Dear design office,

We run electronics assembly plants and need a desktop automatic soldering robot for joints that can't go through the wave. We'd take 200 a year for our own lines. One operator must reload one work place while the robot solders at the other.

Boards are up to 140 x 120 mm, in nests standing up to 40 mm high. Nest and board together weigh up to 10 kg at each work place. The iron must reach a joint from any side, at up to 15 degrees from upright, and return to it within 0.1 mm. It should travel at 500 mm/s, lift at 250 mm/s, turn at 180 degrees/s and feed wire at 50 mm/s, with the tip at up to 400 °C. It may not press harder than 6 N, even on a board that sits 4 mm too high. The tip must be cleaned without the operator.

Our flux-cored wire is 1.0 mm, on reels 66 mm across and 59.4 mm wide with a 10.3 mm bore. Each station has 220 V single phase and air at 0.5 MPa. Bench space is 1,100 mm wide and 750 mm deep, under a shelf at 850 mm. The machine may weigh 80 kg. People will lean a hand between the work places, say 200 N.

Wiring, earthing and stopping should follow IEC 60204-1. A stop must cut motion and heat, restart only on purpose, and never let the head drop. Our technicians do all repairs, with hand tools and the machine left on its bench.

We understand that you have what any machine builder has: turning, milling, grinding, welding, sheet metal work and assembly in house, and suppliers for castings, extrusions, mouldings, gears, springs, rubber, heat treatment, coatings and electronics.

Regards,
Production engineering

# The design

**1. What the work asks**

The hardest move is a loaded work place at 500 mm/s: 10 kg plus about 2 kg of table. The head is light, but it needs sideways travel, lift, a full turn and a settable lean. The operator's hands must stay out of its sweep.

**2. Move the boards, not the bridge**

A fixed bridge carries the head left and right, and two tables run front to back beneath it.

- A travelling bridge over fixed nests would move about 18 kg (estimated) instead of 12 kg, and would sweep the place where the operator loads.
- A turntable with two nests still needs two more axes for the head.

With a table at its front home, its plate ends 34 mm ahead of the head's housing. The air hose turns about 120 mm from the axis, so it can still sweep some 50 mm over that plate. The plates are 160 x 140 mm. Travels of 515 mm in X and 300 mm in Y cover both completely. The raised tip is 50 mm above the plates, so a 40 mm nest passes.

**3. Belts for speed**

A screw of 10 mm lead would turn at 3,000 rpm for 500 mm/s, where a stepper has little torque left. A 20-tooth, 3 mm pitch pulley moves 60 mm a turn and needs 500 rpm. At 32 microsteps, one step is 60/6,400 = 0.009 mm.

| Axis | Needed | Available |
|---|---|---|
| Y | 12 kg; 36 N gives 3 m/s², so full speed in 42 mm | 70 N assumed at speed; 1.2 N m / 9.55 mm = 126 N holding |
| X | about 9 kg; 54 N gives 6 m/s² | 110 N assumed at speed; 2 N m motor |
| Z | about 2 kg, or 20 N | 70 N assumed at speed; 1 N m motor |
| Turn | 0.8 kg at 60 mm, to speed in 0.1 s: 0.09 N m | 1.1 N m after 4:1 |
| Wire | push through the tube | 0.3 N m / 7 mm = 43 N at the wheel, less if the wire slips |

Belt strands are tensioned to 60 N on X and 40 N on Y and Z. With the moving part at the idler end, the slack strand therefore stays tight up to 120 N and 80 N, above the running forces. Next to the motor, a pull away from it slackens the short strand at little more than 60 N on X and 40 N on Y, so the controller holds X to 6 m/s² and Y to 3 m/s² everywhere.

Each X and Y axis has two size 15 rails 64 mm apart, with one block on each. A 100 N load at a plate's front edge puts 7 N m on two blocks that each take about 100 N m.

**4. A bridge that stays square**

The columns are 25 x 80 mm 6061 bars. Dowels locate them, and the Y beds, from one rear bar, so that bar sets X square to Y. If both ends hold firmly, the columns give 2 x 12EI/L³ = 2,800 N/mm over their free 395 mm. The X drive's 54 N then moves the bridge 0.02 mm, and only while it accelerates.

Beam and Y beds are 6063 extrusions with milled rail seats. Cut from solid, about four fifths of a bed's envelope would become chips. Two dies are reasonable for 200 beams and 400 beds a year.

**5. Keeping solder off the guides**

The Y rails lie under the deck. Each saddle rises through a 34 mm slot, and its carrier passes under a fixed cover. Posts outside the cover hold the fixture plate, so drips land on the cover or deck.

**6. Lifting and turning without moving the turn motor**

A turn motor on the lifted part would add 0.28 kg and another moving lead. Instead, a 16 mm ball spline slides through a sleeve that a fixed motor turns by belt. Its 11 mm bore takes the iron's 4.5 mm lead and a 4 mm air hose side by side. A swinging dog stops it after exactly one turn, which spares them.

A belt doesn't hold a load without power, so the Z motor has a 1 N m brake: 105 N at the belt against about 20 N.

The shaft is the soft link. With Z fully down, the tip gives F(310³ - 203³)/3EI = 0.014 mm per newton sideways.

**7. An iron that leans about its own point**

Two arc slots centred on the tip allow 19.5 degrees each way without moving the point. The tip also lies on the turning axis, so neither setting shifts the joint.

The iron slides 6 mm on a miniature rail. Its weight, estimated at 3.2 N, and a 0.13 N/mm spring give 3.7 to 4.5 N. There is a 0.5 kg allowance for a heavier iron, but that would add 5 N at the tip: about 9 N with a board 4 mm high, over the 6 N allowed. Such an iron first needs a spring to carry the added weight.

A 150 W cartridge holds heater and thermocouple. A threaded sleeve retains it, so a tip change needs no rewiring.

**8. Wire and cleaning**

A feed wheel, still without its knurl in the model, and a grooved pinch wheel, both hardened 420, push the wire into a PTFE tube. The spring's 8.5 N acts at 57 mm and the wheel at 33 mm, which gives 15 N of pinch. At the left end of X the tip dips into a ring, where an air jet blows it clean into steel wool.

**9. Power, stopping and cables**

The stop button's closed contact holds in a relay that feeds the 36 V motor supply and the 24 V heater supply. Opening it cuts both and drops the Z brake. Only the start button restores them. Mains parts stay to the right of the right Y bed.

A chain carries the head loom, iron lead and hose along X. Lead and hose then hang in a rolling loop of 34 mm radius, which pays out the lift.

**Making**

- Base panels and control box: DC01 sheet, 1.5 or 2 mm, laser cut, bent and powder coated. Every bend has an inside radius of one thickness.
- Carriages, motor mounts and iron clamp: milled 6061, anodised. At this volume no castings are needed.
- Rotating sleeve, tip sleeve, iron barrel and bearing spacers: turned 303. Idler studs: heat-treated 42CrMo4.
- Bought: motors, rails, belts, pulleys, spline, bearings, chain, sensors, cartridge, supplies, drivers and controller.

**Assembly**

1. Bolt the column blocks to the rear bar and both bars to the bottom plate; fit and wire the electrics while the base is open.
2. Build each Y unit on the bench, clamp its belt, and lower it onto its dowels.
3. Fit columns, sides, ribbed deck, tables and covers.
4. Add the beam with its X drive, then the Z and turning unit.
5. Fit head, chain, control box and cleaner; close the front panel, rear panel and X cover last.

For service, the mat is to roll forward, so the glue that the model puts under it must end ahead of the hatch. This opens over the drivers and input/output board. The front and rear panels are screwed to the sides, the rear one also to the deck. Each supply in the base is screwed to a plate that steps up onto the front or rear bar, where two screws hold it. With screws through the bottom plate instead, the machine would have to be drawn over the bench edge. With the panel off, a supply rises 22 mm to clear the bar; its top is then 74 mm above the bench, under deck ribs at 111 mm. The rear supply is 82 mm wide and leaves through a gap of 102 mm between Y bed and column block.

**Check against the brief**

| Target | Verdict |
|---|---|
| Two boards of 140 x 120 mm, nests 40 mm high | Met: 160 x 140 mm plates, 50 mm under the tip |
| 10 kg at each work place | Met: at one plate edge, 19 MPa in the carrier if only the strips over its two necks carry it, against a yield of 240 MPa |
| Speeds | To be tested; motor torque at speed is assumed |
| Return within 0.1 mm | To be tested; there are no encoders, and the shaft is soft sideways |
| Any side, 15 degrees | Met: 360 degrees less a small margin at the stops; 19.5 degrees, set by hand. Whether one board needs several leans is to be asked |
| 6 N with a board 4 mm high | Calculated at 4.2 N at rest; the controller must slow Z before the tip lands. The blow, friction and hose pull to be tested |
| Tip at 400 °C | To be tested with the 150 W cartridge |
| Cleaning without the operator | Provided; result to be tested. The controller first sends the left table home or to the rear, clear of the solder tube |
| Wire and reel | Met: 1.3 mm nozzle bore; 10 mm spindle with 60 mm between foot and collar, 38 mm above the feeder for the reel's 33 mm radius |
| 220 V, air at 0.5 MPa | Met: 220 V supplies of 556 W in all behind a 6.3 A fuse; regulator for 0.4 to 0.6 MPa |
| Bench space | Met before guards and plugs are added: 922 mm wide with the head at its far left, 639 mm deep with the air filter, 752 mm high. Whether both fit in the remaining 178 mm of width and 111 mm of depth is to be checked |
| 80 kg | Estimated at 65 kg without guards; to be weighed with them |
| 200 N hand load | Met at mid-length: 79 MPa in one rib alone, about 75 MPa in the hatch; DC01 may yield at 140 MPa. Missed at the hatch's unsupported ends: half the width carries the load, so about 150 MPa. A ledge must be added under each end, and the ends tested |
| IEC 60204-1 and stop | Missed: one unmonitored relay does the cutting, and if it welds shut the stop fails. Before release, a doubled and monitored cut-off, from the stop button on, must replace it; its relays, their room in the base and their wiring have to be worked out. X and Y have no brakes, so a loaded table coasts when its power is cut: the new cut-off must let the drives stop it first, or brakes must be added. The rest is to be tested |
| Repair on the bench | To be tested: drivers lift out through the hatch, and the supplies and the front and rear panels come off without a screw from below. The supplies' way out past the leads is to be tried, and so is a hand's reach to the relay, terminal strip, air valves and fan nuts under the deck. Changing a Y belt or Y motor is to be tried too: they lie under the deck, which goes on before the bridge. With the head pushed to the far right, the X cover draws out about 240 mm to the left before it clears the feeder and comes off forward; the buyer must say if that room is free |

One more need is missed: the operator can't safely reload one place while the robot solders at the other, because nothing guards against the moving tables. A 25 mm gap at home spares a finger there, but elsewhere a hand can meet a table or the hot tip. Before release, each work place needs a front door, monitored like the stop, that while unlocked holds its table still and the head at the other place, with fixed screens closing the flanks and a lift-off one between the places, under the crossing head. What a hand can still reach over that one must be checked, and the tip can't be cleaned while the left place is being loaded. The doors' hinges, locks and switches, their room on the bench and the way they hold table and head have to be worked out. The model doesn't have these doors, screens and interlocks yet, and it still has the single unmonitored relay.

design.py (build123d, millimetres) builds the pieces and their assembly, and ends with product, the parts list, where each made piece names the folder of its shop programs. Its other words: bodies: what moves as one, the first standing still; joins: how the copies of a body hold; joints: a tree, each at 0 in the pose drawn; stops: copies that meet at the end of a range; loops: pins that close a linkage; couples: gears, screws, belts and cables; followers: pushed along until they touch; springs: their two ends; cables: drawn only; order: each copy with the way it comes from, and how far; show: about six seconds of the product at work; pushed: stays until it is moved on; carries: the load of its use; yearly: how many are made in a year; spec: the ratings, loads, sizes and flows of such a product; drives: what moves each axis; tools: tool points with their payload. Part 1 of 5:

FILE: design.py
"""Desktop soldering robot: two Y tables, an X bridge, a lifting and turning iron, and a wire feeder."""
import math
from collections import defaultdict

from build123d import *

# A pair (a, b) is a span along one axis. The pieces of a unit (table, carriage, head) share the unit's origin.

HERE = Location()
RIGHT, LEFT, BACK, FRONT, UP, DOWN = (1, 0, 0), (-1, 0, 0), (0, 1, 0), (0, -1, 0), (0, 0, 1), (0, 0, -1)
CUT = Mode.SUBTRACT


def frame(origin, z, x=None):
    return Plane(origin, x_dir=x, z_dir=z).location


def about(size, middle=0):
    return (middle - size / 2, middle + size / 2)


def mid(span):
    return (span[0] + span[1]) / 2


def size(span):
    return abs(span[1] - span[0])


def grid(xs, ys, zs):
    xs, ys, zs = (v if isinstance(v, (tuple, list)) else (v,) for v in (xs, ys, zs))
    return [(x, y, z) for x in xs for y in ys for z in zs]


def row(count, pitch, middle=0):
    return [middle + pitch * (k - (count - 1) / 2) for k in range(count)]


def polar(radius, degrees):
    return (radius * math.cos(math.radians(degrees)), radius * math.sin(math.radians(degrees)))


def flank(large, small, reach):
    """The angle at which a common tangent touches two circles of these diameters."""
    return math.degrees(math.acos((large - small) / 2 / reach))


def ring(centre, radius, count, start):
    return [tuple(Vector(centre) + Vector(polar(radius, start + 360 * k / count))) for k in range(count)]


# ---------------------------------------------------------------- Screws
PITCH = {3: 0.5, 4: 0.7, 5: 0.8, 6: 1, 8: 1.25}
TAP_DRILL = {3: 2.5, 4: 3.3, 5: 4.2, 6: 5, 8: 6.8}
CLEARANCE = {3: 3.4, 4: 4.5, 5: 5.5, 6: 6.6, 8: 9}
COUNTERBORE = {3: 6.5, 4: 8, 5: 10, 6: 11}
STANDARD = {"Cap": "ISO4762", "Button": "ISO7380", "Countersunk": "ISO10642", "Set": "ISO4026"}
HEADS = {"Cap": {3: (5.5, 3, 2.5), 4: (7, 4, 3), 5: (8.5, 5, 4), 6: (10, 6, 5)},  # across, high, key
         "Button": {3: (5.7, 1.65, 2), 4: (7.6, 2.2, 2.5), 6: (10.5, 3.3, 4)},
         "Countersunk": {4: (8.96, 2.48, 2.5)}, "Set": {3: (3, 0, 1.5), 5: (5, 0, 2.5)}}
CLINCH = {3: (4.2, 6.3, 1.5), 4: (5.4, 7.9, 2)}  # hole, across, high
PRESS, SLIP, REAMER_LEAD = 0.01, 0.02, 2  # a bore is this much under a pressed bearing or pin, or over a pin that slips in
TOOTHED = (8, 4.3, 0.5)  # DIN 6798 A washer, pressed flat
SCREW_PLACES, DOWEL_PLACES = defaultdict(list), defaultdict(list)


class Screws:
    """Like screws: where their heads bear, the way they point, what they pass (grip), and the units that have them."""

    def __init__(self, head, d, length, spots, way, grip, sunk=0, units=(HERE,), locked=False):
        self.head, self.d, self.length, self.spots, self.way = head, d, length, spots, Vector(way)
        self.grip, self.sunk, self.units, self.names = grip, sunk, units, []
        kind = f"{head} screw M{d}x{length}" + " with thread lock" * locked
        for unit in units:
            self.names.append([f"{kind}-{len(SCREW_PLACES[kind]) + k + 1}" for k in range(len(spots))])
            SCREW_PLACES[kind] += self.places(0, unit)
        self.all, self.depth = sum(self.names, []), math.ceil(length - grip + 1.5 * PITCH[d])

    def places(self, depth, at=HERE):
        return [at * frame(Vector(spot) + self.way * depth, -self.way) for spot in self.spots]

    def clear(self, at=HERE):
        """Clearance holes, with their counterbores or countersinks."""
        holes(self.places(0, at), CLEARANCE[self.d], self.grip)
        if self.sunk:
            holes(self.places(-self.sunk, at), COUNTERBORE[self.d], self.sunk)
        if self.head == "Countersunk":
            countersinks(self.places(0, at), HEADS[self.head][self.d][0])

    def tap(self, through=0, at=HERE):
        """Tapped holes: blind, or through a wall of the given thickness."""
        if through:
            holes(self.places(self.grip, at), self.d, through)
        else:
            tapped(self.places(self.grip, at), self.d, self.depth)

    def clinch(self, t, at=HERE):
        """Holes for clinch nuts in a sheet of thickness t."""
        holes(self.places(self.grip, at), CLINCH[self.d][0], t)

    def threads(self, depth):
        return [thread(False, self.d, PITCH[self.d], Vector(s) + self.way * self.grip, Vector(s) + self.way * (self.grip + depth)) for s in self.spots]


class Dowels:
    """Like ISO 2338 pins: where they leave the piece that they are pressed into, the way they point, and how far they stand out."""

    def __init__(self, d, length, spots, way, proud, units=(HERE,)):
        self.d, self.length, self.spots, self.way, self.proud, self.units = d, length, spots, Vector(way), proud, units
        kind, places = f"Dowel {d}x{length}", [place * Pos(0, 0, proud - length) for unit in units for place in self.places(1, unit)]
        self.all = [f"{kind}-{len(DOWEL_PLACES[kind]) + k + 1}" for k in range(len(places))]
        DOWEL_PLACES[kind] += places

    def places(self, sign, at):
        return [at * frame(spot, self.way * sign) for spot in self.spots]

    def press(self, through=0, at=HERE):
        reamed(self.places(1, at), self.d - PRESS, through or self.length - self.proud, not through)

    def slip(self, through=0, at=HERE):
        reamed(self.places(-1, at), self.d + SLIP, through or self.proud + 1, not through)


def thread(male, d, pitch, start, end):
    return {"male": male, "d": d, "pitch": pitch, "from": list(start), "to": list(end)}


# ---------------------------------------------------------------- Axes
# X and Y run from buffer to buffer. X works from its home switch at -283 to 232, and creeps on to the cleaner; Y works from its home switch at -98 to 202.
X_TRAVEL, X_HOME, X_LIMIT, X_POSE = (-297.5, 250), -283, 233, -45
Y_TRAVEL, Y_HOME, Y_POSE, TABLE_X = (-119, 206), -98, -42, (-150, 150)
Z_TRAVEL, CUSHION, LEAN = 100, 6, 19.5
R_TRAVEL = (-355, 5)  # the solder tube hangs free in the middle, so it never lies more than half a turn round the iron
R_Y, TIP_Z = 40, 270
Y_UNITS = [Pos(x, 0, 0) for x in TABLE_X]
TABLES = [Pos(x, Y_POSE, 0) for x in TABLE_X]
CARRIAGE = Pos(X_POSE, 0, 0)
HEAD = Pos(X_POSE, R_Y, TIP_Z)
ON_CARRIAGE, ON_HEAD = (CARRIAGE,), (HEAD,)

# ---------------------------------------------------------------- Base
SHEET, THIN = 2, 1.5  # the inside radius of every bend is one thickness
EDGE_BREAK, OPEN_RIM = 0.3, 35  # the chamfer on cut edges that a hand meets, and the girth from which an opening has it too
HALF, BASE_Y, FLOOR, DECK, MAT = 375, (-295, 300), 20, 138, 2
INSIDE, UNDER, LIP, LIP_SCREW = HALF - SHEET, FLOOR - SHEET, 18, 11
KNEE, BROW = (BASE_Y[0], 80), (-220, DECK - SHEET)
SLOPE_LENGTH = math.dist(KNEE, BROW)
SLOPE_ANGLE = math.degrees(math.atan2(BROW[1] - KNEE[1], BROW[0] - KNEE[0]))
SLOPE = Pos(0, *KNEE) * Rot(SLOPE_ANGLE, 0, 0)
CHEEK, DECK_FRONT, DECK_SKIRT, SIDE_FOOT_Y = 22, -217, 117, (-275, 42)
COLUMN_X, COLUMN_Y, COLUMN_TOP = (348, INSIDE), (160, 240), 625
SPAN = (-COLUMN_X[0], COLUMN_X[0])
REBATE = 1.5  # the beam stands on a ledge in each column and lies back against a shoulder
BEAM_X = about(size(SPAN) + 2 * REBATE)
RIB, RIB_Y, RIB_X = (22, 25), (-202, 290), (83, 247)
RIBS = [Pos(side * x, mid(RIB_Y), DECK - SHEET) * Rot(0, 0, 90 - 90 * side) for x in RIB_X for side in (-1, 1)]
HATCH_X, HATCH_Y, HATCH_PLAY = about(138), (-180, 175), 0.5  # over the low-voltage units only
FRONT_BAR_Y, REAR_BAR_Y, BAR_Z = (-275, -245), (186, 236), (FLOOR, 40)
GUSSET_X, GUSSET_Z = (308, COLUMN_X[0]), (BAR_Z[1], 120)
GUSSETS = [HERE, Pos(0, 2 * mid(REAR_BAR_Y), 0) * Rot(0, 0, 180)]
FOOT_X, FOOT_D, FOOT_STUD = (-335, 0, 335), 42, 16
FEET = [Pos(p) for p in grid(FOOT_X, (mid(FRONT_BAR_Y), mid(REAR_BAR_Y)), UNDER)]
FAN_Y, FAN_Z, FAN, FAN_DEPTH, FAN_HOLES, FAN_OPENING = 98, 69, 92, 25, 82.5, 88
FAN_PLACE, GUARD = frame((-INSIDE, FAN_Y, FAN_Z), RIGHT, BACK), 1.6
VENTS, VENT = row(13, 12), (70, 5)  # air outlet in the rear panel

BAR_SCREWS = [Screws("Button", 4, 12, grid((-250, -70, 70, 250), mid(y), UNDER), UP, SHEET) for y in (FRONT_BAR_Y, REAR_BAR_Y)]
COLUMN_SCREW_Y, SIDE_HOLE = about(30, mid(REAR_BAR_Y)), 7  # ISO 273, coarse
GUSSET_SCREWS = Screws("Cap", 6, 25, grid(316, COLUMN_SCREW_Y, FLOOR + 6.5), UP, 13.5, 6.5, GUSSETS)
# The columns' screws also clamp the sides, which brace the bridge fore and aft.
COLUMN_SCREWS = Screws("Button", 6, 40, grid(HALF, COLUMN_SCREW_Y, (30, 110)), LEFT, SHEET + size(COLUMN_X), units=GUSSETS)
# Columns and Y beds are all pinned to the rear bar, which sets X square to Y
GUSSET_DOWELS = Dowels(6, 16, [(322, mid(REAR_BAR_Y), BAR_Z[1])], UP, 6, GUSSETS)
COLUMN_DOWELS = Dowels(6, 16, grid(COLUMN_X[0], mid(REAR_BAR_Y), (50, 110)), RIGHT, 6, GUSSETS)
# Toothed washers under the sides' and the deck's screws cut through the paint of the earthed bottom plate and rear panel.
SIDE_SCREWS = {s: Screws("Button", 4, 8, grid(s * (HALF - LIP_SCREW), (-225, -90, 30), UNDER - TOOTHED[2]), UP, SHEET + TOOTHED[2]) for s in (-1, 1)}
DECK_SCREWS = {s: Screws("Button", 4, 8, grid(s * HALF, (-182, 24), 125), (-s, 0, 0), SHEET) for s in (-1, 1)}
# Front and rear panel are screwed to the sides, where the screws can be reached with the machine on its bench.
CHEEK_SCREWS = {s: Screws("Button", 4, 8, [(s * (HALF + SHEET), -283, 44), (SLOPE * Pos(s * (HALF + SHEET), 70, -12)).position], (-s, 0, 0), SHEET) for s in (-1, 1)}
REAR_SIDE_SCREWS = {s: Screws("Button", 4, 8, [(s * HALF, BASE_Y[1] - LIP_SCREW, 44)], (-s, 0, 0), SHEET) for s in (-1, 1)}
REAR_TOP_SCREWS = Screws("Button", 4, 8, grid(row(4, 220), BASE_Y[1] + TOOTHED[2], 125), FRONT, SHEET + TOOTHED[2])
BONDING_SCREWS = [*SIDE_SCREWS.values(), REAR_TOP_SCREWS]
FAN_SCREWS = Screws("Button", 4, 35, grid(about(FAN_HOLES), about(FAN_HOLES), -SHEET), UP, SHEET + GUARD + FAN_DEPTH, units=[FAN_PLACE])

# ---------------------------------------------------------------- Guides and belt drives, alike on all axes
RAIL, RAIL_PITCH, RAIL_GAUGE, RAIL_OVER = 15, 60, 64, 62  # HGR15
BLOCK, BLOCK_HOLES = (61.4, 34, 28), 26  # HGH15CA
WEB, PAD, CHANNEL, PAD_WIDTH, SHOULDER = 6, 8, 44, 20, 1.5
BUFFER, BUFFER_STUD, BUFFER_Z, END_STOP_FOOT = 10, 6, 20.5, 7  # the buffer is as long as it is thick, and so is the upright behind it
NEMA23, NEMA23_HOLES, NEMA23_PILOT, NEMA23_SHAFT = 57, 47.14, 38.1, (8, 25)
NEMA17, NEMA17_HOLES, NEMA17_PILOT, NEMA17_SHAFT = 42, 31, 22, (5, 22)
X_MOTOR_LENGTH, Y_MOTOR_LENGTH, Z_MOTOR_LENGTH, BRAKE_LENGTH, SMALL_MOTOR_LENGTH = 76, 56, 52, 34, 40
PULLEY_TEETH, BELT_PITCH, PULLEY_D, PULLEY_FLANGE, PULLEY_HUB, PULLEY_WIDTH = 20, 3, 18.34, 24, 6, 18  # HTD 3M
BELT_WIDTH, BELT_BACK = 15, 1.2  # each strand is tensioned to 60 N on X, and to 40 N on Y and Z
BELT_IN, BELT_OUT = PULLEY_D / 2, PULLEY_D / 2 + BELT_BACK
BEARING_695, BEARING_6902, BEARING_6807 = (5, 7.6, 13, 4), (15, 19.2, 28, 7), (35, 38.8, 47, 7)  # bore, inner ring, outside, width
SPACER_D, SPACER_BORE, SHORT_SPACER, LONG_SPACER = 7.4, 5.2, 3, PULLEY_WIDTH - 2 * BEARING_695[3]
IDLER_BORE, SPACER_COLLAR, SPACER_NOSE = BEARING_695[2] - 2, BEARING_695[2] - 2.4, 1
SLIDER_X, SLIDER_WIDTH, SLIDER, TENSION_Y, TENSION_PLAY = (-29, 8), CHANNEL - 0.8, 11, -16, 6
STUD_HOLE, STUD_PRESS, STUD_COLLAR, STUD_JOURNAL, E_CLIP = 7, 0.04, 10, 4.98, (3.2, 7, 0.6)  # DIN 6799: groove, outside, thick
IDLER_Z = SLIDER + SHORT_SPACER
BELT_Z = IDLER_Z + PULLEY_WIDTH / 2
CLIP_Z = IDLER_Z + PULLEY_WIDTH + 0.2
STUD_Z, STUD_GROOVE = (SLIDER - 7.5, CLIP_Z + 2), (CLIP_Z, CLIP_Z + E_CLIP[2] + 0.05)
MOTOR_WINDOW, MOUNT_LENGTH, MOUNT_Z = 60, 58, (7, 15)  # X and Y motors reach through the web, so the belt runs 16 from their faces
MOUNT_STEP = 11.5  # the rail blocks run on over this step as they squeeze the buffers
ANCHOR_LENGTH, ANCHOR_POCKET, BELT_PLATE, GROOVE = 32, 1.5, 3, (1.9, 1.2)
ANCHOR_Y, ANCHOR_Z = (-0.5, BELT_IN - GROOVE[1]), (10, PAD + BLOCK[2] + ANCHOR_POCKET)
LUG_X, LUG_HEIGHT, LUG_UPRIGHT = (-52, -42), 11, (-37, -33)

# ---------------------------------------------------------------- Y units
BED_Y, BED_WEB, BED_WIDTH, BED_HOLES, BED_FOOT, BED_WALL = (-262, 297), 89, 112, 99, 5, 4
BED_TOP, Y_IDLER, Y_MOTOR = BED_WEB + PAD, -157, 267
SADDLE, SADDLE_Z, NECK = (104, 70), (BED_TOP + BLOCK[2], 133), 30
TABLE, CARRIER_Z, LEDGE_TOP, POST, PLATE_Z = (160, 140), (143, 151), 158, (12, 16), (212, 220)
POST_XY = (about(TABLE[0] - POST[0]), about(TABLE[1] - POST[1]))
FIXTURE_HOLES, FIXTURE_PINS = (about(100), about(80)), about(100)
Y_COVER_WIDTH, Y_COVER_Y, Y_COVER_TOP, Y_COVER_SKIRT = 132, (-205, 293), 162, 10
END_BLOCK = (100, 10)
COVER_ENDS = [Pos(0, Y_COVER_Y[0], 0), Pos(0, Y_COVER_Y[1], 0) * Rot(0, 0, 180)]
END_BLOCKS = [unit * end for unit in Y_UNITS for end in COVER_ENDS]
DECK_SLOT = (NECK + 4, (-189, Y_TRAVEL[1] + SADDLE[1] / 2 + 10))  # runs on over the idler slider's screws
Y_DRIVE = frame((0, Y_IDLER, BED_WEB), UP, BACK)
Y_MOUNT = frame((0, Y_MOTOR, BED_WEB), UP, BACK)
Y_RAILS = [frame((x, mid(Y_TRAVEL), BED_TOP), UP, BACK) for x in about(RAIL_GAUGE)]
Y_BLOCKS = [frame((x, 0, BED_TOP), UP, BACK) for x in about(RAIL_GAUGE)]
Y_ANCHOR = frame((0, 0, BED_WEB), UP, BACK)
BED_SIDE = CHANNEL / 2 + PAD_WIDTH
SENSOR_REACH = 21  # from a sensor bracket's foot to the light beam
Y_FLAG_LENGTH, Y_FLAG_NECK, Y_FLAG_BOTTOM = 30, 16, 70
Y_SENSOR = frame((BED_SIDE + SENSOR_REACH, Y_HOME - Y_FLAG_LENGTH / 2, 62), UP, FRONT)

# ---------------------------------------------------------------- Bridge
BEAM_Y, BEAM_Z, BEAM_WEB, BEAM_WALL, BEAM_RIB = (162, 234), (515, COLUMN_TOP), 194, 4, (217, 12)
BEAM_MID, X_IDLER, X_MOTOR, X_BLOCK = mid(BEAM_Z), -316, 300, -11
X_COVER_FRONT, X_COVER_Z, X_COVER_HALF, X_COVER_SKIRT = 134, about(94, BEAM_MID), 352, 13
X_COVER_END, X_COVER_FOOT = (X_COVER_HALF - 12, X_COVER_HALF), 5
SLED_Y, SLED_Z, SLED_RIB = (148, BEAM_WEB - PAD - BLOCK[2]), about(136, BEAM_MID), 18
X_DRIVE = frame((X_IDLER, BEAM_WEB, BEAM_MID), FRONT, RIGHT)
X_MOUNT = frame((X_MOTOR, BEAM_WEB, BEAM_MID), FRONT, RIGHT)
X_RAIL_X = (-344, X_MOTOR - MOTOR_WINDOW / 2)
X_RAILS = [frame((mid(X_RAIL_X), BEAM_WEB - PAD, z), FRONT, RIGHT) for z in about(RAIL_GAUGE, BEAM_MID)]
X_BLOCKS = [frame((X_BLOCK, BEAM_WEB - PAD, z), FRONT, RIGHT) for z in about(RAIL_GAUGE, BEAM_MID)]
X_ANCHOR = frame((17, BEAM_WEB, BEAM_MID), FRONT, RIGHT)
X_FLAG_X, X_FLAG_REACH = (-39, -3), 172
X_SENSORS = [frame((x + edge, 180, BEAM_Z[0] - SENSOR_REACH), FRONT, LEFT) for x, edge in zip((X_HOME, X_LIMIT), X_FLAG_X)]
LINK, LINK_HEIGHT, LINK_WIDTH, LINK_WALL, LINK_PIN, LINK_BEND = 30, 20, 40, 5, 6, 36
CHAIN_START, LOWER_LINKS, BEND_HINGES, UPPER_LINKS = (352, 195, COLUMN_TOP + LINK_HEIGHT / 2), 19, 5, 6
LINKS = LOWER_LINKS + BEND_HINGES - 1 + UPPER_LINKS
CHAIN_BENDS = [LINK_BEND * (LOWER_LINKS <= k < LOWER_LINKS + BEND_HINGES) for k in range(LINKS)]
CHAIN = [Pos(CHAIN_START) * Rot(0, 0, 180)]
for bend in CHAIN_BENDS[1:]:
    CHAIN.append(CHAIN[-1] * Pos(LINK, 0, 0) * Rot(0, -bend, 0))
CHAIN_TOP = CHAIN[-1].position.Z + LINK_HEIGHT / 2

# ---------------------------------------------------------------- Z and R unit
HOUSING_HALF, HOUSING_Y, HOUSING_Z, HOUSING_SIDE, HOUSING_LAP = 48, (6, 130), (475, 750), 3, 28
HOUSING_OUT, HOUSING_ROOF = HOUSING_HALF + HOUSING_SIDE, HOUSING_Z[1] - THIN
Z_PLATE_Y = (122, HOUSING_Y[1])
Z_RAIL_X, Z_BLOCK_Z, Z_BELT_X, Z_IDLER, Z_MOTOR, Z_MOTOR_FACE = 16, 645, -18, 553, 718, 99
BRIDGE_GAP, BRIDGE_PLAY = 28, 3
SEAT_X, SEAT_Y, SEAT_Z = (-3, 34), (84, Z_PLATE_Y[0] - BLOCK[2]), (625, 686)
STRAP_Y, STRAP_Z, STRAP = about(27, Z_PLATE_Y[0] + SLIDER - BELT_Z), (668, SEAT_Z[1]), 5
STRAP_WAY = ((-33, 1), (563, 691), 2.5)  # the pocket in the Z plate that the strap's edge runs in: x, z, deep
NIP, R_SHIM = 0.2, 0.3  # outer rings stand proud of their seats by the nip, and their caps clamp them
LIFT_Z, LIFT_BOSS, ABUTMENT = about(14, Z_BLOCK_Z), 42, (19, BEARING_6902[0], 3)
LIFT_CUP_Z, LIFT_MOUTH, LIFT_FLOAT = (LIFT_Z[0] + 5, LIFT_Z[1] - NIP), BEARING_6902[2] - 4, 1
LOOP_X, LOOP_Y, LOOP_BOTTOM, CLIP_WAY = (-43.5, 24.5), 15, 540, (9, 4.5)  # the rolling loop of iron lead and hose
R_PLATE_HALF, R_PLATE_Y, R_PLATE_Z, R_MOTOR = 47, (10, Z_PLATE_Y[0]), (494, 510), (-25, 93.5, 500)
SHAFT_D, SHAFT_BORE, SHAFT_Z, SPLINE_NUT_D, SPLINE_NUT_Z = 16, 11, (461, 660), 31, (480, 530)  # hollow ball spline
KEYWAY, KEY_PLACE, KEY_LENGTH = (17.5, 3.5, 2), frame((0, -21.5, 517), FRONT), 8  # a dog point screw keys the nut
SLEEVE_Z, SLEEVE_HEAD, SLEEVE_COLLAR, SLEEVE_MOUTH, SLEEVE_FLAT = (477.5, SPLINE_NUT_Z[1]), 44, 38.5, 20, 17
SLEEVE_RELIEF, RING_NUT = (33.6, (481.8, 483.3)), (44, 4)  # M35x1; the nut draws the inner rings together until their play is gone
R_BEARINGS_Z = (R_PLATE_Z[0] - NIP, R_PLATE_Z[0] - NIP + 2 * BEARING_6807[3] + R_SHIM)
# A pin in the sleeve throws a dog over from one stop screw to the other, which leaves exactly one turn
DOG_RADIUS, DOG_BOSS, DOG_NOSE, DOG_TAIL, DOG_HEIGHT, DOG_SWING = 36, 11, (3, 12), (5, -8), 7.8, 25.4  # nose and tail: diameter, place
DOG_PIVOT = Pos(-DOG_RADIUS, R_Y, R_PLATE_Z[1])
R_TEETH, R_PULLEY_D, R_PULLEY_Z, R_BELT, R_PLAY = (20, 80), (12.22, 50.42), SLEEVE_Z[0] + RING_NUT[1], (6, 0.7), 3  # GT2
Z_DRIVE = frame((Z_BELT_X, Z_PLATE_Y[0] + SLIDER, Z_IDLER), FRONT, UP)
Z_MOTOR_PLACE = frame((Z_BELT_X, Z_MOTOR_FACE, Z_MOTOR), BACK, UP)
Z_RAIL = frame((Z_RAIL_X, Z_PLATE_Y[0], Z_BLOCK_Z - Z_TRAVEL / 2), FRONT, UP)
Z_BLOCK = frame((Z_RAIL_X, Z_PLATE_Y[0], Z_BLOCK_Z), FRONT, UP)
Z_SENSOR = frame((SEAT_X[1] + THIN / 2, Z_PLATE_Y[0], 692), FRONT, DOWN)
Z_FLAG_Y, Z_FLAG_Z = (SEAT_Y[0], 114), (665, 694)
R_SENSOR, VANE_REACH = frame((40, R_Y, R_PLATE_Z[1] + SENSOR_REACH), LEFT, FRONT), 31
R_MOTOR_PLACE = frame(R_MOTOR, DOWN, LEFT)
R_AXIS = CARRIAGE * Pos(0, R_Y, 0)
LOOM_HOLE, LOOM_HOLE_D, LOOM_WAYS = (33, 727), 22, ((9, 3, -0.3), (4.5, -6, 4), (4, -6, -4))
MEMBRANE, MEMBRANE_D, MEMBRANE_HOLE, MEMBRANE_WAY = (80, 512), 56, 48, (14, 8)

# ---------------------------------------------------------------- Head, from the point of the tip
HEAD_WIDTH, HUB_Y, HUB_SHOULDER, SLIT = 28, (-20, 44), 2, 3
HUB_Z = (SHAFT_Z[0] - TIP_Z - HUB_SHOULDER, 203)
HANGER_Y, HANGER_Z = (34, HUB_Y[1]), (150, HUB_Z[0])
ARC_Y, ARC_RADIUS, ARC_WIDTH, ARC_SWEEP = (HUB_Y[1], 50), 135, 58, 34
ARC_SLOTS, ARC_SLOT_SWEEP, ARC_SLOT_WIDTH, ARC_HOLE_RADIUS, ARC_HOLE_ANGLES, ARC_HOLE = (121, 139), 47.6, 4.1, 153, (-18, -11.5, 11.5, 18), 5.5
HOLDER_Z, HOLDER_LIP = (75, 148), (9, 143)
MINI_RAIL, MINI_BLOCK, MINI_HOLES = (42, 12, 8), (34.7, 27, 13), (15, 20)  # MGN12C
CLAMP_WIDTH, CLAMP_Y, CLAMP_Z, CAP_Y = 34, (0.5, HANGER_Y[0] - MINI_BLOCK[2]), (101, HOLDER_LIP[1] - CUSHION), (-12, -0.5)
MINI_RAIL_PLACE = frame((0, HANGER_Y[0], CLAMP_Z[0] + MINI_RAIL[0] / 2), FRONT, UP)
MINI_BLOCK_PLACE = frame((0, HANGER_Y[0], mid(CLAMP_Z)), FRONT, UP)
STOP_Y = (17, HANGER_Y[0])
SPRING_SEAT = (0, 14, 125)  # the spring adds 0.5 to 1.3 N to the 3.2 N that the slide weighs
CUSHION_SPRING = {"wire": 0.4, "outer": 6, "active_coils": 10, "free_length": 22, "fitted_length": HOLDER_LIP[1] - SPRING_SEAT[2]}
BARREL_D, BARREL_BORE, BARREL_Z, BARREL_NOSE, BARREL_THREAD, SOCKET_THREAD = 12, 6.8, (43, 141), 8.6, (10, 44.5, 54.5), (8, 10)
TIP_POINT, TIP_CONE, TIP_D, TIP_SHOULDER, TIP_BODY = 1.2, 9, 5, 21, 8.8
HEATER_D, HEATER_Z, SOCKET_TOP, PLUG_TOP = 5.5, (23, 139), 149, 167  # tip and heater are one bought cartridge, which plugs into the socket
PLUG_THREAD, PLUG_D = 12, 15  # M12x1 power connector, L-coded, IEC 61076-2-111
LEAD_BEND, LEAD_LOOP_X, LEAD_LOOP_Y = 14, (-8, 30), -34  # a loose turn of the iron's lead under the hub pays out the lean and the cushion
TIP_SLEEVE_D, TIP_SLEEVE_Z, TIP_SLEEVE_BORE, TIP_SLEEVE_THREAD = 13, (19.5, 56.5), 9, 14
BARREL_SHOULDER, SPANNER_FLATS, SPANNER_Z = 57, 12, (30, 38)
ARM_X, ARM_Y, ARM_Z = (CLAMP_WIDTH / 2, 46), (3, CLAMP_Y[1]), (CLAMP_Z[0], 124)
ROD_HOLDER_X, ROD_HOLDER_Y, ROD_HOLDER_Z = (28, 47), (4, 17), (75, ARM_Z[0])
ROD_D, ROD_AT, ROD_Z, SWIVEL_Z = 5, (41, 10), (23, 98), (24, 38)
NOZZLE_TILT, NOZZLE_GAP, NOZZLE_D, NOZZLE_CLAMP, NOZZLE_REACH = 36, 10, 3, (14, 8, 22), (38, 29)
NOZZLE_PIVOT = Pos(33, 0, mid(SWIVEL_Z)) * Rot(0, -NOZZLE_TILT, 0)
AIR_TOE = 10  # the air nozzle leans further, to meet the tinned cone of the tip
NOZZLE_SEATS = [Pos(0, 0, z) * Rot(0, -toe, 0) * frame((0, 0, 0), RIGHT, out) for z, toe, out in zip(about(NOZZLE_GAP), (0, AIR_TOE), (DOWN, UP))]
NOZZLES = [HEAD * NOZZLE_PIVOT * place for place in NOZZLE_SEATS]

# ---------------------------------------------------------------- Wire feeder
FEEDER_X, FEEDER_Y, FEEDER_Z, FEEDER_FACE, FEEDER_WALL, FEEDER_ROOF = (-120, -74), (76, 128), (518, 600), 8, 3, 578
FEED_PLATE_X, FEED_PLATE_Y, FEED_PLATE_Z = (FEEDER_X[1], -71), (80, FEEDER_Y[1]), (486, FEEDER_Z[1])
FEED_SPACER_D, FEED_SPACER = 12, -HOUSING_OUT - FEED_PLATE_X[1]
FEED_X, FEED_Z, FEED_D, FEED_LENGTH, PINCH_D, PINCH_WIDTH, WIRE_D = -95.5, 548, 14, 22, 20, 8, 1
PINCH_X, WIRE_X = FEED_X - (FEED_D + PINCH_D) / 2, FEED_X - (FEED_D + WIRE_D) / 2
LEVER_WIDTH, LEVER_Y, LEVER_PIVOT, LEVER_Z, LEVER_SWING = 10, about(7.8, FEEDER_Y[0] - 4), 581, (496, 595), 4  # its foot is the finger tab
PINCH_GROOVE = (WIRE_D + 0.1, 0.8 * WIRE_D)
WIRE_Y = LEVER_Y[0] - SHORT_SPACER - BEARING_695[3] / 2
GUIDE_D, GUIDE_LENGTH, GUIDE_Z, GUIDE_GROOVE = 16, 24, (567, 586), 2
OUTLET_X, OUTLET_Y, OUTLET_Z = (-107, -87), (FEEDER_Y[0] - GUIDE_LENGTH, FEEDER_Y[0]), (519, 535)
WIRE_SENSOR_PLACE = Pos(WIRE_X, WIRE_Y, FEEDER_Z[1])  # ahead of the wheels, which pull the end of the wire out of it
PINCH_SPRING = {"wire": 0.8, "outer": 6, "active_coils": 6, "free_length": 15, "fitted_length": 13}
FEED_MOTOR_PLACE = frame((FEED_X, FEEDER_Y[0] + FEEDER_FACE, FEED_Z), FRONT, RIGHT)
FEED_WHEEL_PLACE = CARRIAGE * FEED_MOTOR_PLACE * Pos(0, 0, FEEDER_FACE + 2)
PINCH_PLACE = frame((PINCH_X, LEVER_Y[0], FEED_Z), FRONT, RIGHT)
GUIDES = [frame((FEED_X, FEEDER_Y[0], z), FRONT, RIGHT) for z in GUIDE_Z]
SPINDLE_PLACE = frame((-HOUSING_OUT, 84, 638), LEFT, UP)
SPINDLE_D, SPINDLE_LENGTH, SPINDLE_FOOT, SPOOL_D, SPOOL_Z, SPOOL_CORE, COIL_D = 10, 80, (16, 5), 66, (5.3, 64.7), 20, 27
COLLAR_PLACE = CARRIAGE * SPINDLE_PLACE * Pos(0, 0, 65)

# ---------------------------------------------------------------- Control box and tip cleaner
BOX_X, BOX_Y, BOX_Z, BOX_TAB = (INSIDE, 485), (55, 205), (347, 627), 18
DISPLAY_PLACE, DISPLAY_CUTOUT = frame((mid(BOX_X), BOX_Y[0], 460), FRONT, RIGHT), (45, 92)  # DIN 43700, 48 x 96
KEYS = [frame(p, FRONT, RIGHT) for p in grid(about(44, mid(BOX_X)), BOX_Y[0], (542, 574))]
KEY_THREAD, BUTTON_THREAD = 12, 22
CLEANER_ARM_X, CLEANER_Y, CLEANER_Z, CLEANER_FOOT = (-352, -344), (24, COLUMN_Y[0]), (143, 222), 12
TRAY_X, TRAY_Y, TRAY_Z, CLEANER_LIFT = (CLEANER_ARM_X[1], -266), (CLEANER_Y[0], 108), (CLEANER_Z[0], 190), 48
SHIELD_AT, SHIELD_D, SHIELD_BORE, SHIELD_HEIGHT = (-294, 48, TRAY_Z[1] + THIN), 48, 36, 18
SHIELD_GAP, LID_SLOT = TIP_SLEEVE_D + 2, 8  # they let the tip's sleeve and the two nozzles in at every lean
# The tip dips through the lid to z = 185. The jet meets its cone under the lid and blows down into the steel wool
JET_AIM, JET_TURN, JET_DIP, JET_Z, JET_ELBOW = Vector(-292, R_Y, 187.5) - Vector(SHIELD_AT), 230, 45, (8, 31), (7, 11)
JET_PLACE = Pos(JET_AIM) * Rot(0, 0, JET_TURN) * Rot(0, 90 - JET_DIP, 0)
JET_PORT = JET_Z[1] + JET_ELBOW[0] / 2

# ---------------------------------------------------------------- Electrics and air
START_PLACE, STOP_PLACE = (SLOPE * Pos(x, 53, 0) for x in (-302, 302))
USB_PLACE, PENDANT_PLACE, ROCKER_PLACE = (frame((x, BASE_Y[0], 50), FRONT, RIGHT) for x in (-319, -271, 320))
USB_CUTOUT, PENDANT_CUTOUT, ROCKER_CUTOUT, INLET_CUTOUT = (13, 12), (19, 11), (22, 30), (27, 31)
INLET_PLACE, FILTER_PLACE = (frame((x, BASE_Y[1], z), BACK, LEFT) for x, z in ((270, 80), (-270, 95)))
EARTHS = {"Rear panel": frame((232, BASE_Y[1] - SHEET, 60), FRONT, UP), "Bottom plate": frame((330, 256, FLOOR), UP, LEFT),
          "Right side": frame((INSIDE, 256, 105), LEFT, DOWN), "Control cover": frame((BOX_X[1] - THIN, 140, 560), LEFT, UP),
          "Front shell": frame((180, BASE_Y[0] + LIP_SCREW, FLOOR + SHEET), UP, RIGHT), "Control box": frame((440, BOX_Y[1] - THIN, 612), FRONT, DOWN)}
EARTH_LUG, LUG_FANS = 0.8, {"Bottom plate": (0, -35, 180, -140), "Control box": (90, 55, -90)}
LUGS = {sheet: [stud * Pos(0, 0, k * EARTH_LUG) * Rot(0, 0, angle) for k, angle in enumerate(LUG_FANS.get(sheet, [0]))] for sheet, stud in EARTHS.items()}
CHASSIS_HALF, CHASSIS_Y, CHASSIS_Z = 90, (-241, 185), (FLOOR, 24)  # stays in the base; its units lift out through the hatch or the front
DRIVER, DRIVER_Y = (118, 34, 75.5), row(6, 37, 52.5)  # in order: Y1, X, Z, R, feed, Y2
DRIVERS = [Pos(0, y, CHASSIS_Z[1]) for y in DRIVER_Y]
CONTROLLER, CONTROLLER_PLACE = (150, 74, 30), Pos(0, -204, CHASSIS_Z[1])
SUPPLY_PLATE_X = ((262, 332), (270, 306))  # the plates under the motor and logic supplies
MOTOR_SUPPLY, MOTOR_SUPPLY_PLACE = (215, 115, 30), frame((297, -107, FLOOR + SHEET), UP, BACK)
LOGIC_SUPPLY, LOGIC_SUPPLY_PLACE = (99, 82, 30), frame((298, 122, FLOOR + SHEET), UP, BACK)
HEATER_SUPPLY, HEATER_SUPPLY_PLACE = (159, 97, 30), frame((431, BOX_Y[1] - THIN, 445), FRONT, UP)
RELAY, RELAY_PLACE = (68, 34, 64), Pos(305, 40, FLOOR)
VALVE, VALVES = (66, 22, 30), [Pos(-270, y, FLOOR) for y in (110, 150)]
LONG_TERMINALS, SHORT_TERMINALS, TERMINAL_PITCH, TIER = (146, 26, 24), (86, 26, 24), 5, (6, 11)  # the upper tier: set back, high
BASE_TERMINALS, BOX_TERMINALS = frame((225, 52.5, FLOOR), UP, BACK), frame((431, BOX_Y[1] - THIN, 548), FRONT, RIGHT)
HEAD_TERMINALS = frame((HOUSING_HALF, 58, 727), LEFT, BACK)
EAR = (8, 3, 3)  # long, thick, from its end to its hole
WASHER_M3 = (7, 3.2, 0.5)  # ISO 7089
BOARD, BOARD_PLACE, STANDOFF = (120, 90, 1.6), Pos(0, -109, FLOOR + 10), (4.2, 10)
BOARD_HOLES = (about(80), about(80))
SOCKETS = {"supply": (-53, -35), "start": (-53, -22), "fan": (-53, -9), "cleaner valve": (-53, 4), "head valve": (-53, 17), "y1 home": (-53, 32),
           "stop": (53, -36), "relay": (53, -23), "y2 home": (53, -10), "trunk": (53, 20), "z ready": (-40, 15), "controller": (0, -37)}
GROMMET_HOLE, HOSE_HOLE_D = 28, 8.5
SIDE_GROMMET = frame((HALF, 125, 80), RIGHT, UP)
BOX_GROMMETS = [frame((398, 150, BOX_Z[0]), DOWN, LEFT), *(frame((x, BOX_Y[1], 582), BACK, RIGHT) for x in (402, 446))]
TRUNK_WAYS, X_WAYS, HEAD_WAYS = ((11, 2, 0), (6, -4, 8), (4, -4, -8), (3, -9, 0)), ((5, 4, -4), (3, -4, 4), (3, -4, -1)), ((9, 3, 3), (4.5, -6, 2), (4, -2, -6))
HOSE_HOLE = (-308, 130)

# ---------------------------------------------------------------- Where the shared pieces stand, in the order X, Y1, Y2, Z
DRIVES = [X_DRIVE, *(u * Y_DRIVE for u in Y_UNITS), CARRIAGE * Z_DRIVE]
MOUNTS = [X_MOUNT, *(u * Y_MOUNT for u in Y_UNITS)]
MOTOR_ON_MOUNT = Pos(0, 0, MOUNT_Z[0])
MOTORS = [*(mount * MOTOR_ON_MOUNT for mount in MOUNTS), CARRIAGE * Z_MOTOR_PLACE]
Z_PULLEY_SEAT = frame((0, 0, Z_PLATE_Y[0] - SHORT_SPACER + PULLEY_HUB - Z_MOTOR_FACE), DOWN, RIGHT)  # hub outward, in a pocket of the Z plate
PULLEYS = [*(mount * Pos(0, 0, IDLER_Z - PULLEY_HUB) for mount in MOUNTS), MOTORS[3] * Z_PULLEY_SEAT]
ANCHORS = [CARRIAGE * X_ANCHOR, *(t * Y_ANCHOR for t in TABLES)]
BLOCKS = [*(CARRIAGE * b for b in X_BLOCKS), *(t * b for t in TABLES for b in Y_BLOCKS), CARRIAGE * Z_BLOCK]
SMALL_MOTORS = [CARRIAGE * R_MOTOR_PLACE, CARRIAGE * FEED_MOTOR_PLACE]
SMALL_PULLEY_PLACE = SMALL_MOTORS[0] * Pos(0, 0, R_MOTOR[2] - R_PULLEY_Z - 16)
SENSORS = [*X_SENSORS, *(u * Y_SENSOR for u in Y_UNITS), CARRIAGE * R_SENSOR, CARRIAGE * Z_SENSOR]
X_RAIL_LENGTH, Y_RAIL_LENGTH, Z_RAIL_LENGTH = size(X_RAIL_X), size(Y_TRAVEL) + RAIL_OVER, Z_TRAVEL + RAIL_OVER
Y_ENDS = [rail * Rot(0, 0, 180) * Pos(Y_RAIL_LENGTH / 2, 0, 0) for rail in Y_RAILS]
Z_END = Z_RAIL * Pos(Z_RAIL_LENGTH / 2, 0, 0)
END_STOPS = [*(u * end for u in Y_UNITS for end in Y_ENDS), CARRIAGE * Z_END]
BUFFER_PLACE = frame((BUFFER, 0, BUFFER_Z), LEFT)
COLUMN_BUFFERS = [frame((BEAM_X[0], BEAM_WEB - PAD - BUFFER_Z, z), RIGHT) for z in about(RAIL_GAUGE, BEAM_MID)]
MOUNT_BUFFERS = [frame((BUFFER - MOTOR_WINDOW / 2, y, PAD + BUFFER_Z), LEFT) for y in about(RAIL_GAUGE)]
BUFFERS = [*(stop * BUFFER_PLACE for stop in END_STOPS), *(mount * place for mount in MOUNTS for place in MOUNT_BUFFERS), *COLUMN_BUFFERS]

# ---------------------------------------------------------------- Screws of the drives, tables and bridge
RAIL_SEAT = 9.7
X_RAIL_SCREWS = Screws("Cap", 4, 16, grid(row(10, RAIL_PITCH), 0, RAIL_SEAT), DOWN, RAIL_SEAT, RAIL - RAIL_SEAT, X_RAILS)
Y_RAIL_SCREWS = Screws("Cap", 4, 16, grid(row(7, RAIL_PITCH), 0, RAIL_SEAT), DOWN, RAIL_SEAT, RAIL - RAIL_SEAT, [u * r for u in Y_UNITS for r in Y_RAILS])
Z_RAIL_SCREWS = Screws("Cap", 4, 16, grid(row(3, RAIL_PITCH), 0, RAIL_SEAT), DOWN, RAIL_SEAT, RAIL - RAIL_SEAT, [CARRIAGE * Z_RAIL])
END_STOP_SCREWS = Screws("Cap", 4, 12, [(BUFFER / 2, 0, END_STOP_FOOT)], DOWN, END_STOP_FOOT, units=END_STOPS)
BLOCK_SCREWS = Screws("Cap", 4, 8, grid(about(BLOCK_HOLES), about(BLOCK_HOLES), BLOCK[2] + 3.6), DOWN, 3.6, 6.4, BLOCKS)
MOTOR_SCREWS = [Screws("Cap", 4, length, grid(about(NEMA23_HOLES), about(NEMA23_HOLES), -5), UP, 5, units=[motor]) for motor, length in zip(MOTORS, (10, 10, 10, 12))]
MOUNT_SCREWS = Screws("Cap", 4, 12, grid((-3, 23), about(72), MOUNT_Z[1] - 3), DOWN, size(MOUNT_Z) - 3, 3, MOUNTS)
PULLEY_SCREWS = [Screws("Set", 3, 5, [(8.5, 0, PULLEY_HUB / 2)], LEFT, -0.5, units=PULLEYS, locked=True),  # on the shaft's flat
                 Screws("Set", 3, 5, [(0, 9, PULLEY_HUB / 2)], FRONT, 0, units=PULLEYS, locked=True)]
SLIDER_SCREWS = Screws("Cap", 4, 16, grid(-19, (-7, 10), SLIDER), DOWN, SLIDER, units=DRIVES[:3])  # their heads pass between the rail blocks
TENSION_SCREWS = Screws("Cap", 4, 35, [(LUG_X[0], TENSION_Y, SLIDER / 2)], RIGHT, SLIDER_X[0] - LUG_X[0], 5, DRIVES[:3])
LUG_SCREWS = Screws("Cap", 4, 16, grid(mid(LUG_X), (-8, 12), LUG_HEIGHT), DOWN, LUG_HEIGHT, units=DRIVES[1:3])
BELT_SCREWS = Screws("Cap", 3, 14, grid(about(22), ANCHOR_Y[0], about(19, BELT_Z)), BACK, BELT_OUT - ANCHOR_Y[0], units=ANCHORS, locked=True)
ANCHOR_SCREWS = Screws("Cap", 4, 12, grid(about(10), 4, ANCHOR_Z[1] + 3.5), DOWN, 3.5, 13, ANCHORS)
SENSOR_SCREWS = Screws("Button", 3, 6, grid(0, about(19), 3), DOWN, 3, units=SENSORS)
BRACKET_SCREWS = Screws("Button", 3, 6, grid((-14, 2), THIN - SENSOR_REACH, 11), FRONT, THIN, units=SENSORS[:5])
BED_SCREWS = Screws("Cap", 5, 16, grid(about(BED_HOLES), (-254, mid(REAR_BAR_Y)), BAR_Z[1] + BED_FOOT), DOWN, BED_FOOT, units=Y_UNITS)
BED_DOWELS = Dowels(6, 16, grid(about(BED_HOLES), REAR_BAR_Y[1] - 10, BAR_Z[1]), UP, BED_FOOT, Y_UNITS)
Y_FLAG_SCREWS = Screws("Button", 3, 6, grid(42, about(10), SADDLE_Z[1] - 0.5), DOWN, THIN, units=TABLES)
CARRIER_SCREWS = Screws("Cap", 4, 12, grid(about(16), about(54), CARRIER_Z[0] + 3.6), DOWN, 3.6, 4.4, TABLES)
POST_SCREWS = Screws("Cap", 4, 16, grid(*POST_XY, LEDGE_TOP - 8), UP, 8, LEDGE_TOP - 8 - CARRIER_Z[0], TABLES)
PLATE_SCREWS = Screws("Countersunk", 4, 16, grid(*POST_XY, PLATE_Z[1]), DOWN, size(PLATE_Z), units=TABLES)
END_BLOCK_SCREWS = Screws("Cap", 4, 16, grid(about(50), THIN + END_BLOCK[1] / 2, DECK + 12), DOWN, 12, 8, END_BLOCKS)
Y_COVER_SCREWS = Screws("Button", 4, 8, grid(about(74), 0, 150), BACK, THIN, units=END_BLOCKS)
BEAM_PORTS = [(193, z) for z in about(RAIL_GAUGE, BEAM_MID)] + [(224, z) for z in row(3, RAIL_GAUGE / 2, BEAM_MID)]
BEAM_SCREWS = {s: Screws("Cap", 6, 30, [(s * (INSIDE - 6.5), y, z) for y, z in BEAM_PORTS], (-s, 0, 0), 18.5 - REBATE, 6.5) for s in (-1, 1)}
X_COVER_SCREWS = {s: Screws("Button", 4, length, grid(s * 364, COLUMN_Y[0] - t, about(70, BEAM_MID)), BACK, t) for s, length, t in ((-1, 8, THIN), (1, 12, X_COVER_FOOT))}
SKIRT_SCREWS = [Screws("Button", 3, 6, [(mid(X_COVER_END), X_COVER_FRONT + 8, z)], way, THIN) for z, way in zip(X_COVER_Z, (UP, DOWN))]
CHAIN_SCREWS = Screws("Button", 4, 6, grid(13, about(16), 2 - LINK_HEIGHT / 2), DOWN, 2, units=[CHAIN[0], CHAIN[-1]], locked=True)

# ---------------------------------------------------------------- Screws of the Z and R unit
SLED_SCREWS = Screws("Cap", 5, 30, grid(about(76), SLED_Y[1] - 5.5, about(124, BEAM_MID)), FRONT, 22.5, 5.5, ON_CARRIAGE)
X_FLAG_SCREWS = Screws("Button", 3, 6, grid(about(24, mid(X_FLAG_X)), HOUSING_Y[1] + THIN, 483), FRONT, THIN, units=ON_CARRIAGE)
TOW_SCREWS = Screws("Button", 4, 8, grid((-21, -9), HOUSING_Y[1] + SHEET, 698), FRONT, SHEET, units=ON_CARRIAGE)
BRIDGE_SCREWS = Screws("Cap", 4, 16, grid(about(44, Z_BELT_X), HOUSING_Y[1], about(24, Z_MOTOR)), FRONT, size(Z_PLATE_Y), units=ON_CARRIAGE)
STRAP_SCREWS = Screws("Cap", 3, 12, grid(Z_BELT_X + BELT_IN - STRAP, about(20, mid(STRAP_Y)), about(11, mid(STRAP_Z))), RIGHT, STRAP + BELT_BACK, units=ON_CARRIAGE, locked=True)
Z_FLAG_SCREWS = Screws("Button", 3, 6, grid(SEAT_X[1] + THIN, mid(SEAT_Y), (670, 680)), LEFT, THIN, units=ON_CARRIAGE)
LIFT_SCREWS = Screws("Cap", 4, 12, grid(about(14, Z_RAIL_X), SEAT_Y[0] + 5, Z_BLOCK_Z), FRONT, 5, 5, ON_CARRIAGE)
LIFT_CAP_SCREWS = Screws("Button", 3, 16, ring((0, R_Y, LIFT_Z[1] + SHEET), 17.5, 3, 90), DOWN, SHEET + NIP + size(LIFT_CUP_Z), units=ON_CARRIAGE, locked=True)
R_PLATE_SCREWS = Screws("Cap", 4, 12, grid(row(3, 10, 22), Z_PLATE_Y[0] + 3.6, mid(R_PLATE_Z)), FRONT, 3.6, 4.4, ON_CARRIAGE)
R_PLATE_DOWELS = Dowels(4, 10, grid(about(40, 22), Z_PLATE_Y[0], mid(R_PLATE_Z)), FRONT, 4, ON_CARRIAGE)
Z_RAIL_DOWELS = Dowels(4, 10, grid(Z_RAIL_X + RAIL / 2 + 2, Z_PLATE_Y[0], about(2 * RAIL_PITCH, Z_RAIL.position.Z)), FRONT, 3, ON_CARRIAGE)  # the rail lies against them
STOP_PIN = Dowels(3, 10, [(*polar(SLEEVE_HEAD / 2, 180 - R_TRAVEL[1]), 515.5)], polar(1, 180 - R_TRAVEL[1]), 5, [R_AXIS])
DOG_STOP = Vector(DOG_TAIL[1], 0) + polar((DOG_TAIL[0] + HEADS["Cap"][3][0]) / 2, flank(DOG_BOSS, *DOG_TAIL))
DOG_STOPS = Screws("Cap", 3, 8, [(DOG_PIVOT * Rot(0, 0, -s * DOG_SWING) * Pos(DOG_STOP.X, s * DOG_STOP.Y)).position for s in (-1, 1)], DOWN, 0, units=ON_CARRIAGE)
R_CAP_SCREWS = Screws("Button", 3, 8, grid(about(45), about(45, R_Y), R_BEARINGS_Z[0] - SHEET), UP, SHEET + NIP, units=ON_CARRIAGE, locked=True)
R_MOTOR_SCREWS = Screws("Cap", 3, 10, grid(about(NEMA17_HOLES), about(NEMA17_HOLES), R_MOTOR[2] - R_PLATE_Z[0]), DOWN, R_MOTOR[2] - R_PLATE_Z[0], units=SMALL_MOTORS[:1])
SMALL_PULLEY_SCREW = Screws("Set", 3, 5, [(7, 0, 4)], LEFT, -1, units=[SMALL_PULLEY_PLACE], locked=True)
R_PULLEY_SCREW = Screws("Set", 3, 5, [(SLEEVE_FLAT + 5, 0, R_PULLEY_Z + 5)], LEFT, 0, units=[R_AXIS], locked=True)
VANE_SCREWS = Screws("Button", 3, 6, ring((0, 0, SLEEVE_Z[1] + THIN), 18.7, 3, 60), DOWN, THIN, units=[R_AXIS], locked=True)
HOUSING_SCREWS = {s: Screws("Button", 3, 8, grid(s * HOUSING_OUT, mid(Z_PLATE_Y), (481, 682, 742)), (-s, 0, 0), HOUSING_SIDE, units=ON_CARRIAGE) for s in (-1, 1)}

PAN_SCREWS = {s: Screws("Button", 3, 6, [(s * HOUSING_OUT, 48, 484)], (-s, 0, 0), HOUSING_SIDE, units=ON_CARRIAGE) for s in (-1, 1)}
LAP_SCREWS = {s: Screws("Button", 3, 8, [(s * (HOUSING_OUT + THIN), 22, 484)], (-s, 0, 0), HOUSING_SIDE + THIN, units=ON_CARRIAGE) for s in (-1, 1)}
ROOF_SCREWS = Screws("Button", 3, 8, grid(about(56), mid(Z_PLATE_Y), HOUSING_Z[1]), DOWN, THIN, units=ON_CARRIAGE)
CLIP_PLACE, LIFT_CLIP_PLACE = frame((-HOUSING_HALF, 45, 672), RIGHT, DOWN), frame((LOOP_X[1] + CLIP_WAY[1], LOOP_Y + CLIP_WAY[0], 678), LEFT, FRONT)
CLIP_SCREW = Screws("Button", 3, 8, [(0, 0, -HOUSING_SIDE)], UP, HOUSING_SIDE, units=[CARRIAGE * CLIP_PLACE])
LIFT_CLIP_SCREW = Screws("Button", 3, 8, [(0, 0, -SHEET)], UP, SHEET, units=[CARRIAGE * LIFT_CLIP_PLACE])

# ---------------------------------------------------------------- Screws of the head and feeder
HUB_SCREW = Screws("Cap", 4, 20, [(HEAD_WIDTH / 2 - 5, -13.5, mid(HUB_Z))], LEFT, (HEAD_WIDTH + SLIT) / 2 - 5, 5, ON_HEAD)
HUB_KEY = Screws("Set", 3, 5, [(12.6, 0, mid(HUB_Z))], LEFT, 12.6 - HEAD_WIDTH / 2, units=ON_HEAD, locked=True)  # clocks the hub by a groove of the spline
HANGER_SCREWS = Screws("Cap", 4, 20, grid(about(14), mid(HANGER_Y), HUB_Z[1] - 4.5), DOWN, size(HUB_Z) - 4.5, 4.5, ON_HEAD)
ARC_SCREWS = Screws("Cap", 4, 12, grid(about(14), HANGER_Y[0] + 4, HANGER_Z[0] + 7), BACK, 6, 4, ON_HEAD)
TILT_SCREWS = Screws("Cap", 4, 12, [(x, ARC_Y[1], math.sqrt(r * r - x * x)) for r in ARC_SLOTS for x in about(18)], FRONT, size(ARC_Y), units=ON_HEAD)
MINI_RAIL_SCREWS = Screws("Cap", 3, 12, grid(about(25), 0, 3.5), DOWN, 3.5, 4.5, [HEAD * MINI_RAIL_PLACE])
MINI_BLOCK_SCREWS = Screws("Cap", 3, 12, grid(about(MINI_HOLES[0]), about(MINI_HOLES[1]), MINI_BLOCK[2] + 9), DOWN, 9, 11.5, [HEAD * MINI_BLOCK_PLACE])
STOP_SCREWS = Screws("Cap", 4, 20, grid(about(14), STOP_Y[0] + 4.5, HOLDER_Z[0] + 12), BACK, 12.5, 4.5, ON_HEAD)
CAP_SCREWS = Screws("Cap", 4, 20, grid(about(22), CAP_Y[0], mid(CLAMP_Z)), BACK, CLAMP_Y[0] - CAP_Y[0], units=ON_HEAD)
ARM_SCREWS = Screws("Cap", 3, 30, grid(ARM_X[1] - 4, 16.5, about(13, mid(ARM_Z))), LEFT, 25, 4, ON_HEAD)
ROD_HOLDER_SCREW = Screws("Cap", 4, 30, [(33, 9, ARM_Z[1])], DOWN, size(ARM_Z), units=ON_HEAD)
ROD_SCREWS = Screws("Cap", 3, 8, grid(ROD_AT[0], ROD_AT[1] - ROD_D / 2 - 8, (84, 93)), BACK, 4.5, units=ON_HEAD)
SWIVEL_SCREW = Screws("Set", 3, 5, [(ROD_AT[0], ROD_AT[1] + ROD_D / 2 + 5, mid(SWIVEL_Z))], FRONT, 0.5, units=ON_HEAD)
PIVOT_SCREW = Screws("Cap", 3, 14, [(0, -NOZZLE_CLAMP[1] / 2, 0)], BACK, NOZZLE_CLAMP[1], units=[HEAD * NOZZLE_PIVOT])
NOZZLE_SCREWS = Screws("Set", 3, 5, [(NOZZLE_D / 2 + 5, 0, 0)], LEFT, 0, units=NOZZLES)
FEEDER_SCREWS = Screws("Cap", 4, 35, grid(-HOUSING_HALF, (90, 116), 589), LEFT, -HOUSING_HALF - FEEDER_X[1], units=ON_CARRIAGE)
SMALL_MOTOR_SCREWS = Screws("Cap", 3, 8, grid(about(NEMA17_HOLES), about(NEMA17_HOLES), 4.2), DOWN, 4.2, 3.8, SMALL_MOTORS[1:])
FEED_WHEEL_SCREW = Screws("Set", 3, 5, [(FEED_D / 2, 0, 3.5)], LEFT, 0, units=[FEED_WHEEL_PLACE], locked=True)
PINCH_AXLE = Screws("Cap", 5, 16, [(0, 0, 2 * SHORT_SPACER + BEARING_695[3])], DOWN, 2 * SHORT_SPACER + BEARING_695[3], units=[CARRIAGE * PINCH_PLACE], locked=True)
GUIDE_SCREWS = Screws("Cap", 4, 20, [(0, 0, 13.5)], DOWN, 13.5, GUIDE_LENGTH - 13.5, [CARRIAGE * g for g in GUIDES])
OUTLET_SCREWS = Screws("Cap", 3, 30, grid(-91, OUTLET_Y[0], about(8, mid(OUTLET_Z))), BACK, size(OUTLET_Y), units=ON_CARRIAGE)
WIRE_SENSOR_SCREWS = Screws("Button", 3, 8, grid(0, (29, 38), 3), DOWN, 3, units=[CARRIAGE * WIRE_SENSOR_PLACE])
PINCH_SPRING_PLACE = frame((PINCH_X - LEVER_WIDTH / 2, mid(LEVER_Y), 524), LEFT, UP)
LEVER_STOP = Screws("Cap", 3, 8, [(PINCH_X + (LEVER_WIDTH + HEADS["Cap"][3][0]) / 2 + 1, FEEDER_Y[0], LEVER_Z[1])], BACK, 0, units=ON_CARRIAGE)  # the lever's tail meets its head
PRESSURE_SCREW = Screws("Thumb", 3, 30, [(0, 0, PINCH_SPRING["fitted_length"] + 0.5)], DOWN, 24, units=[CARRIAGE * PINCH_SPRING_PLACE])
SPINDLE_SCREW = Screws("Cap", 4, 12, [(0, 0, -HOUSING_SIDE)], UP, HOUSING_SIDE, units=[CARRIAGE * SPINDLE_PLACE])
COLLAR_SCREW = Screws("Set", 5, 5, [(SPINDLE_D / 2 + 5, 0, 5)], LEFT, 0, units=[COLLAR_PLACE])

# ---------------------------------------------------------------- Screws of the control box, cleaner and electrics
BOX_SCREWS = Screws("Button", 4, 12, grid(BOX_X[0] + THIN, (170, 188), (380, 560)), LEFT, THIN)
BOX_FRONT_SCREWS = Screws("Button", 3, 6, grid(about(84, mid(BOX_X)), BOX_Y[0], (BOX_Z[0] + 11, BOX_Z[1] - 11)), BACK, THIN)
BOX_SIDE_SCREWS = Screws("Button", 3, 6, grid(BOX_X[1], BOX_Y[1] - 11, (BOX_Z[0] + 11, BOX_Z[1] - 11)), LEFT, THIN)
CLEANER_SCREWS = Screws("Cap", 5, 20, grid(-363, COLUMN_Y[0] - CLEANER_FOOT, (158, 207)), BACK, CLEANER_FOOT)
TRAY_SCREWS = Screws("Cap", 4, 12, grid(CLEANER_ARM_X[0], (38, 88), 162), RIGHT, size(CLEANER_ARM_X))
LID_SCREWS = Screws("Button", 3, 6, grid(about(40, mid(TRAY_X)), TRAY_Y[1] + THIN, TRAY_Z[1] - 9), FRONT, THIN)
SHIELD_SCREWS = Screws("Button", 3, 8, ring((0, 0, -THIN), (SHIELD_D + SHIELD_BORE) / 4, 2, 15), UP, THIN, units=[Pos(SHIELD_AT)])
JET_SCREW = Screws("Set", 3, 5, [JET_AIM + (*polar(15, JET_TURN), 23.28)], DOWN, 1, units=[Pos(SHIELD_AT)])
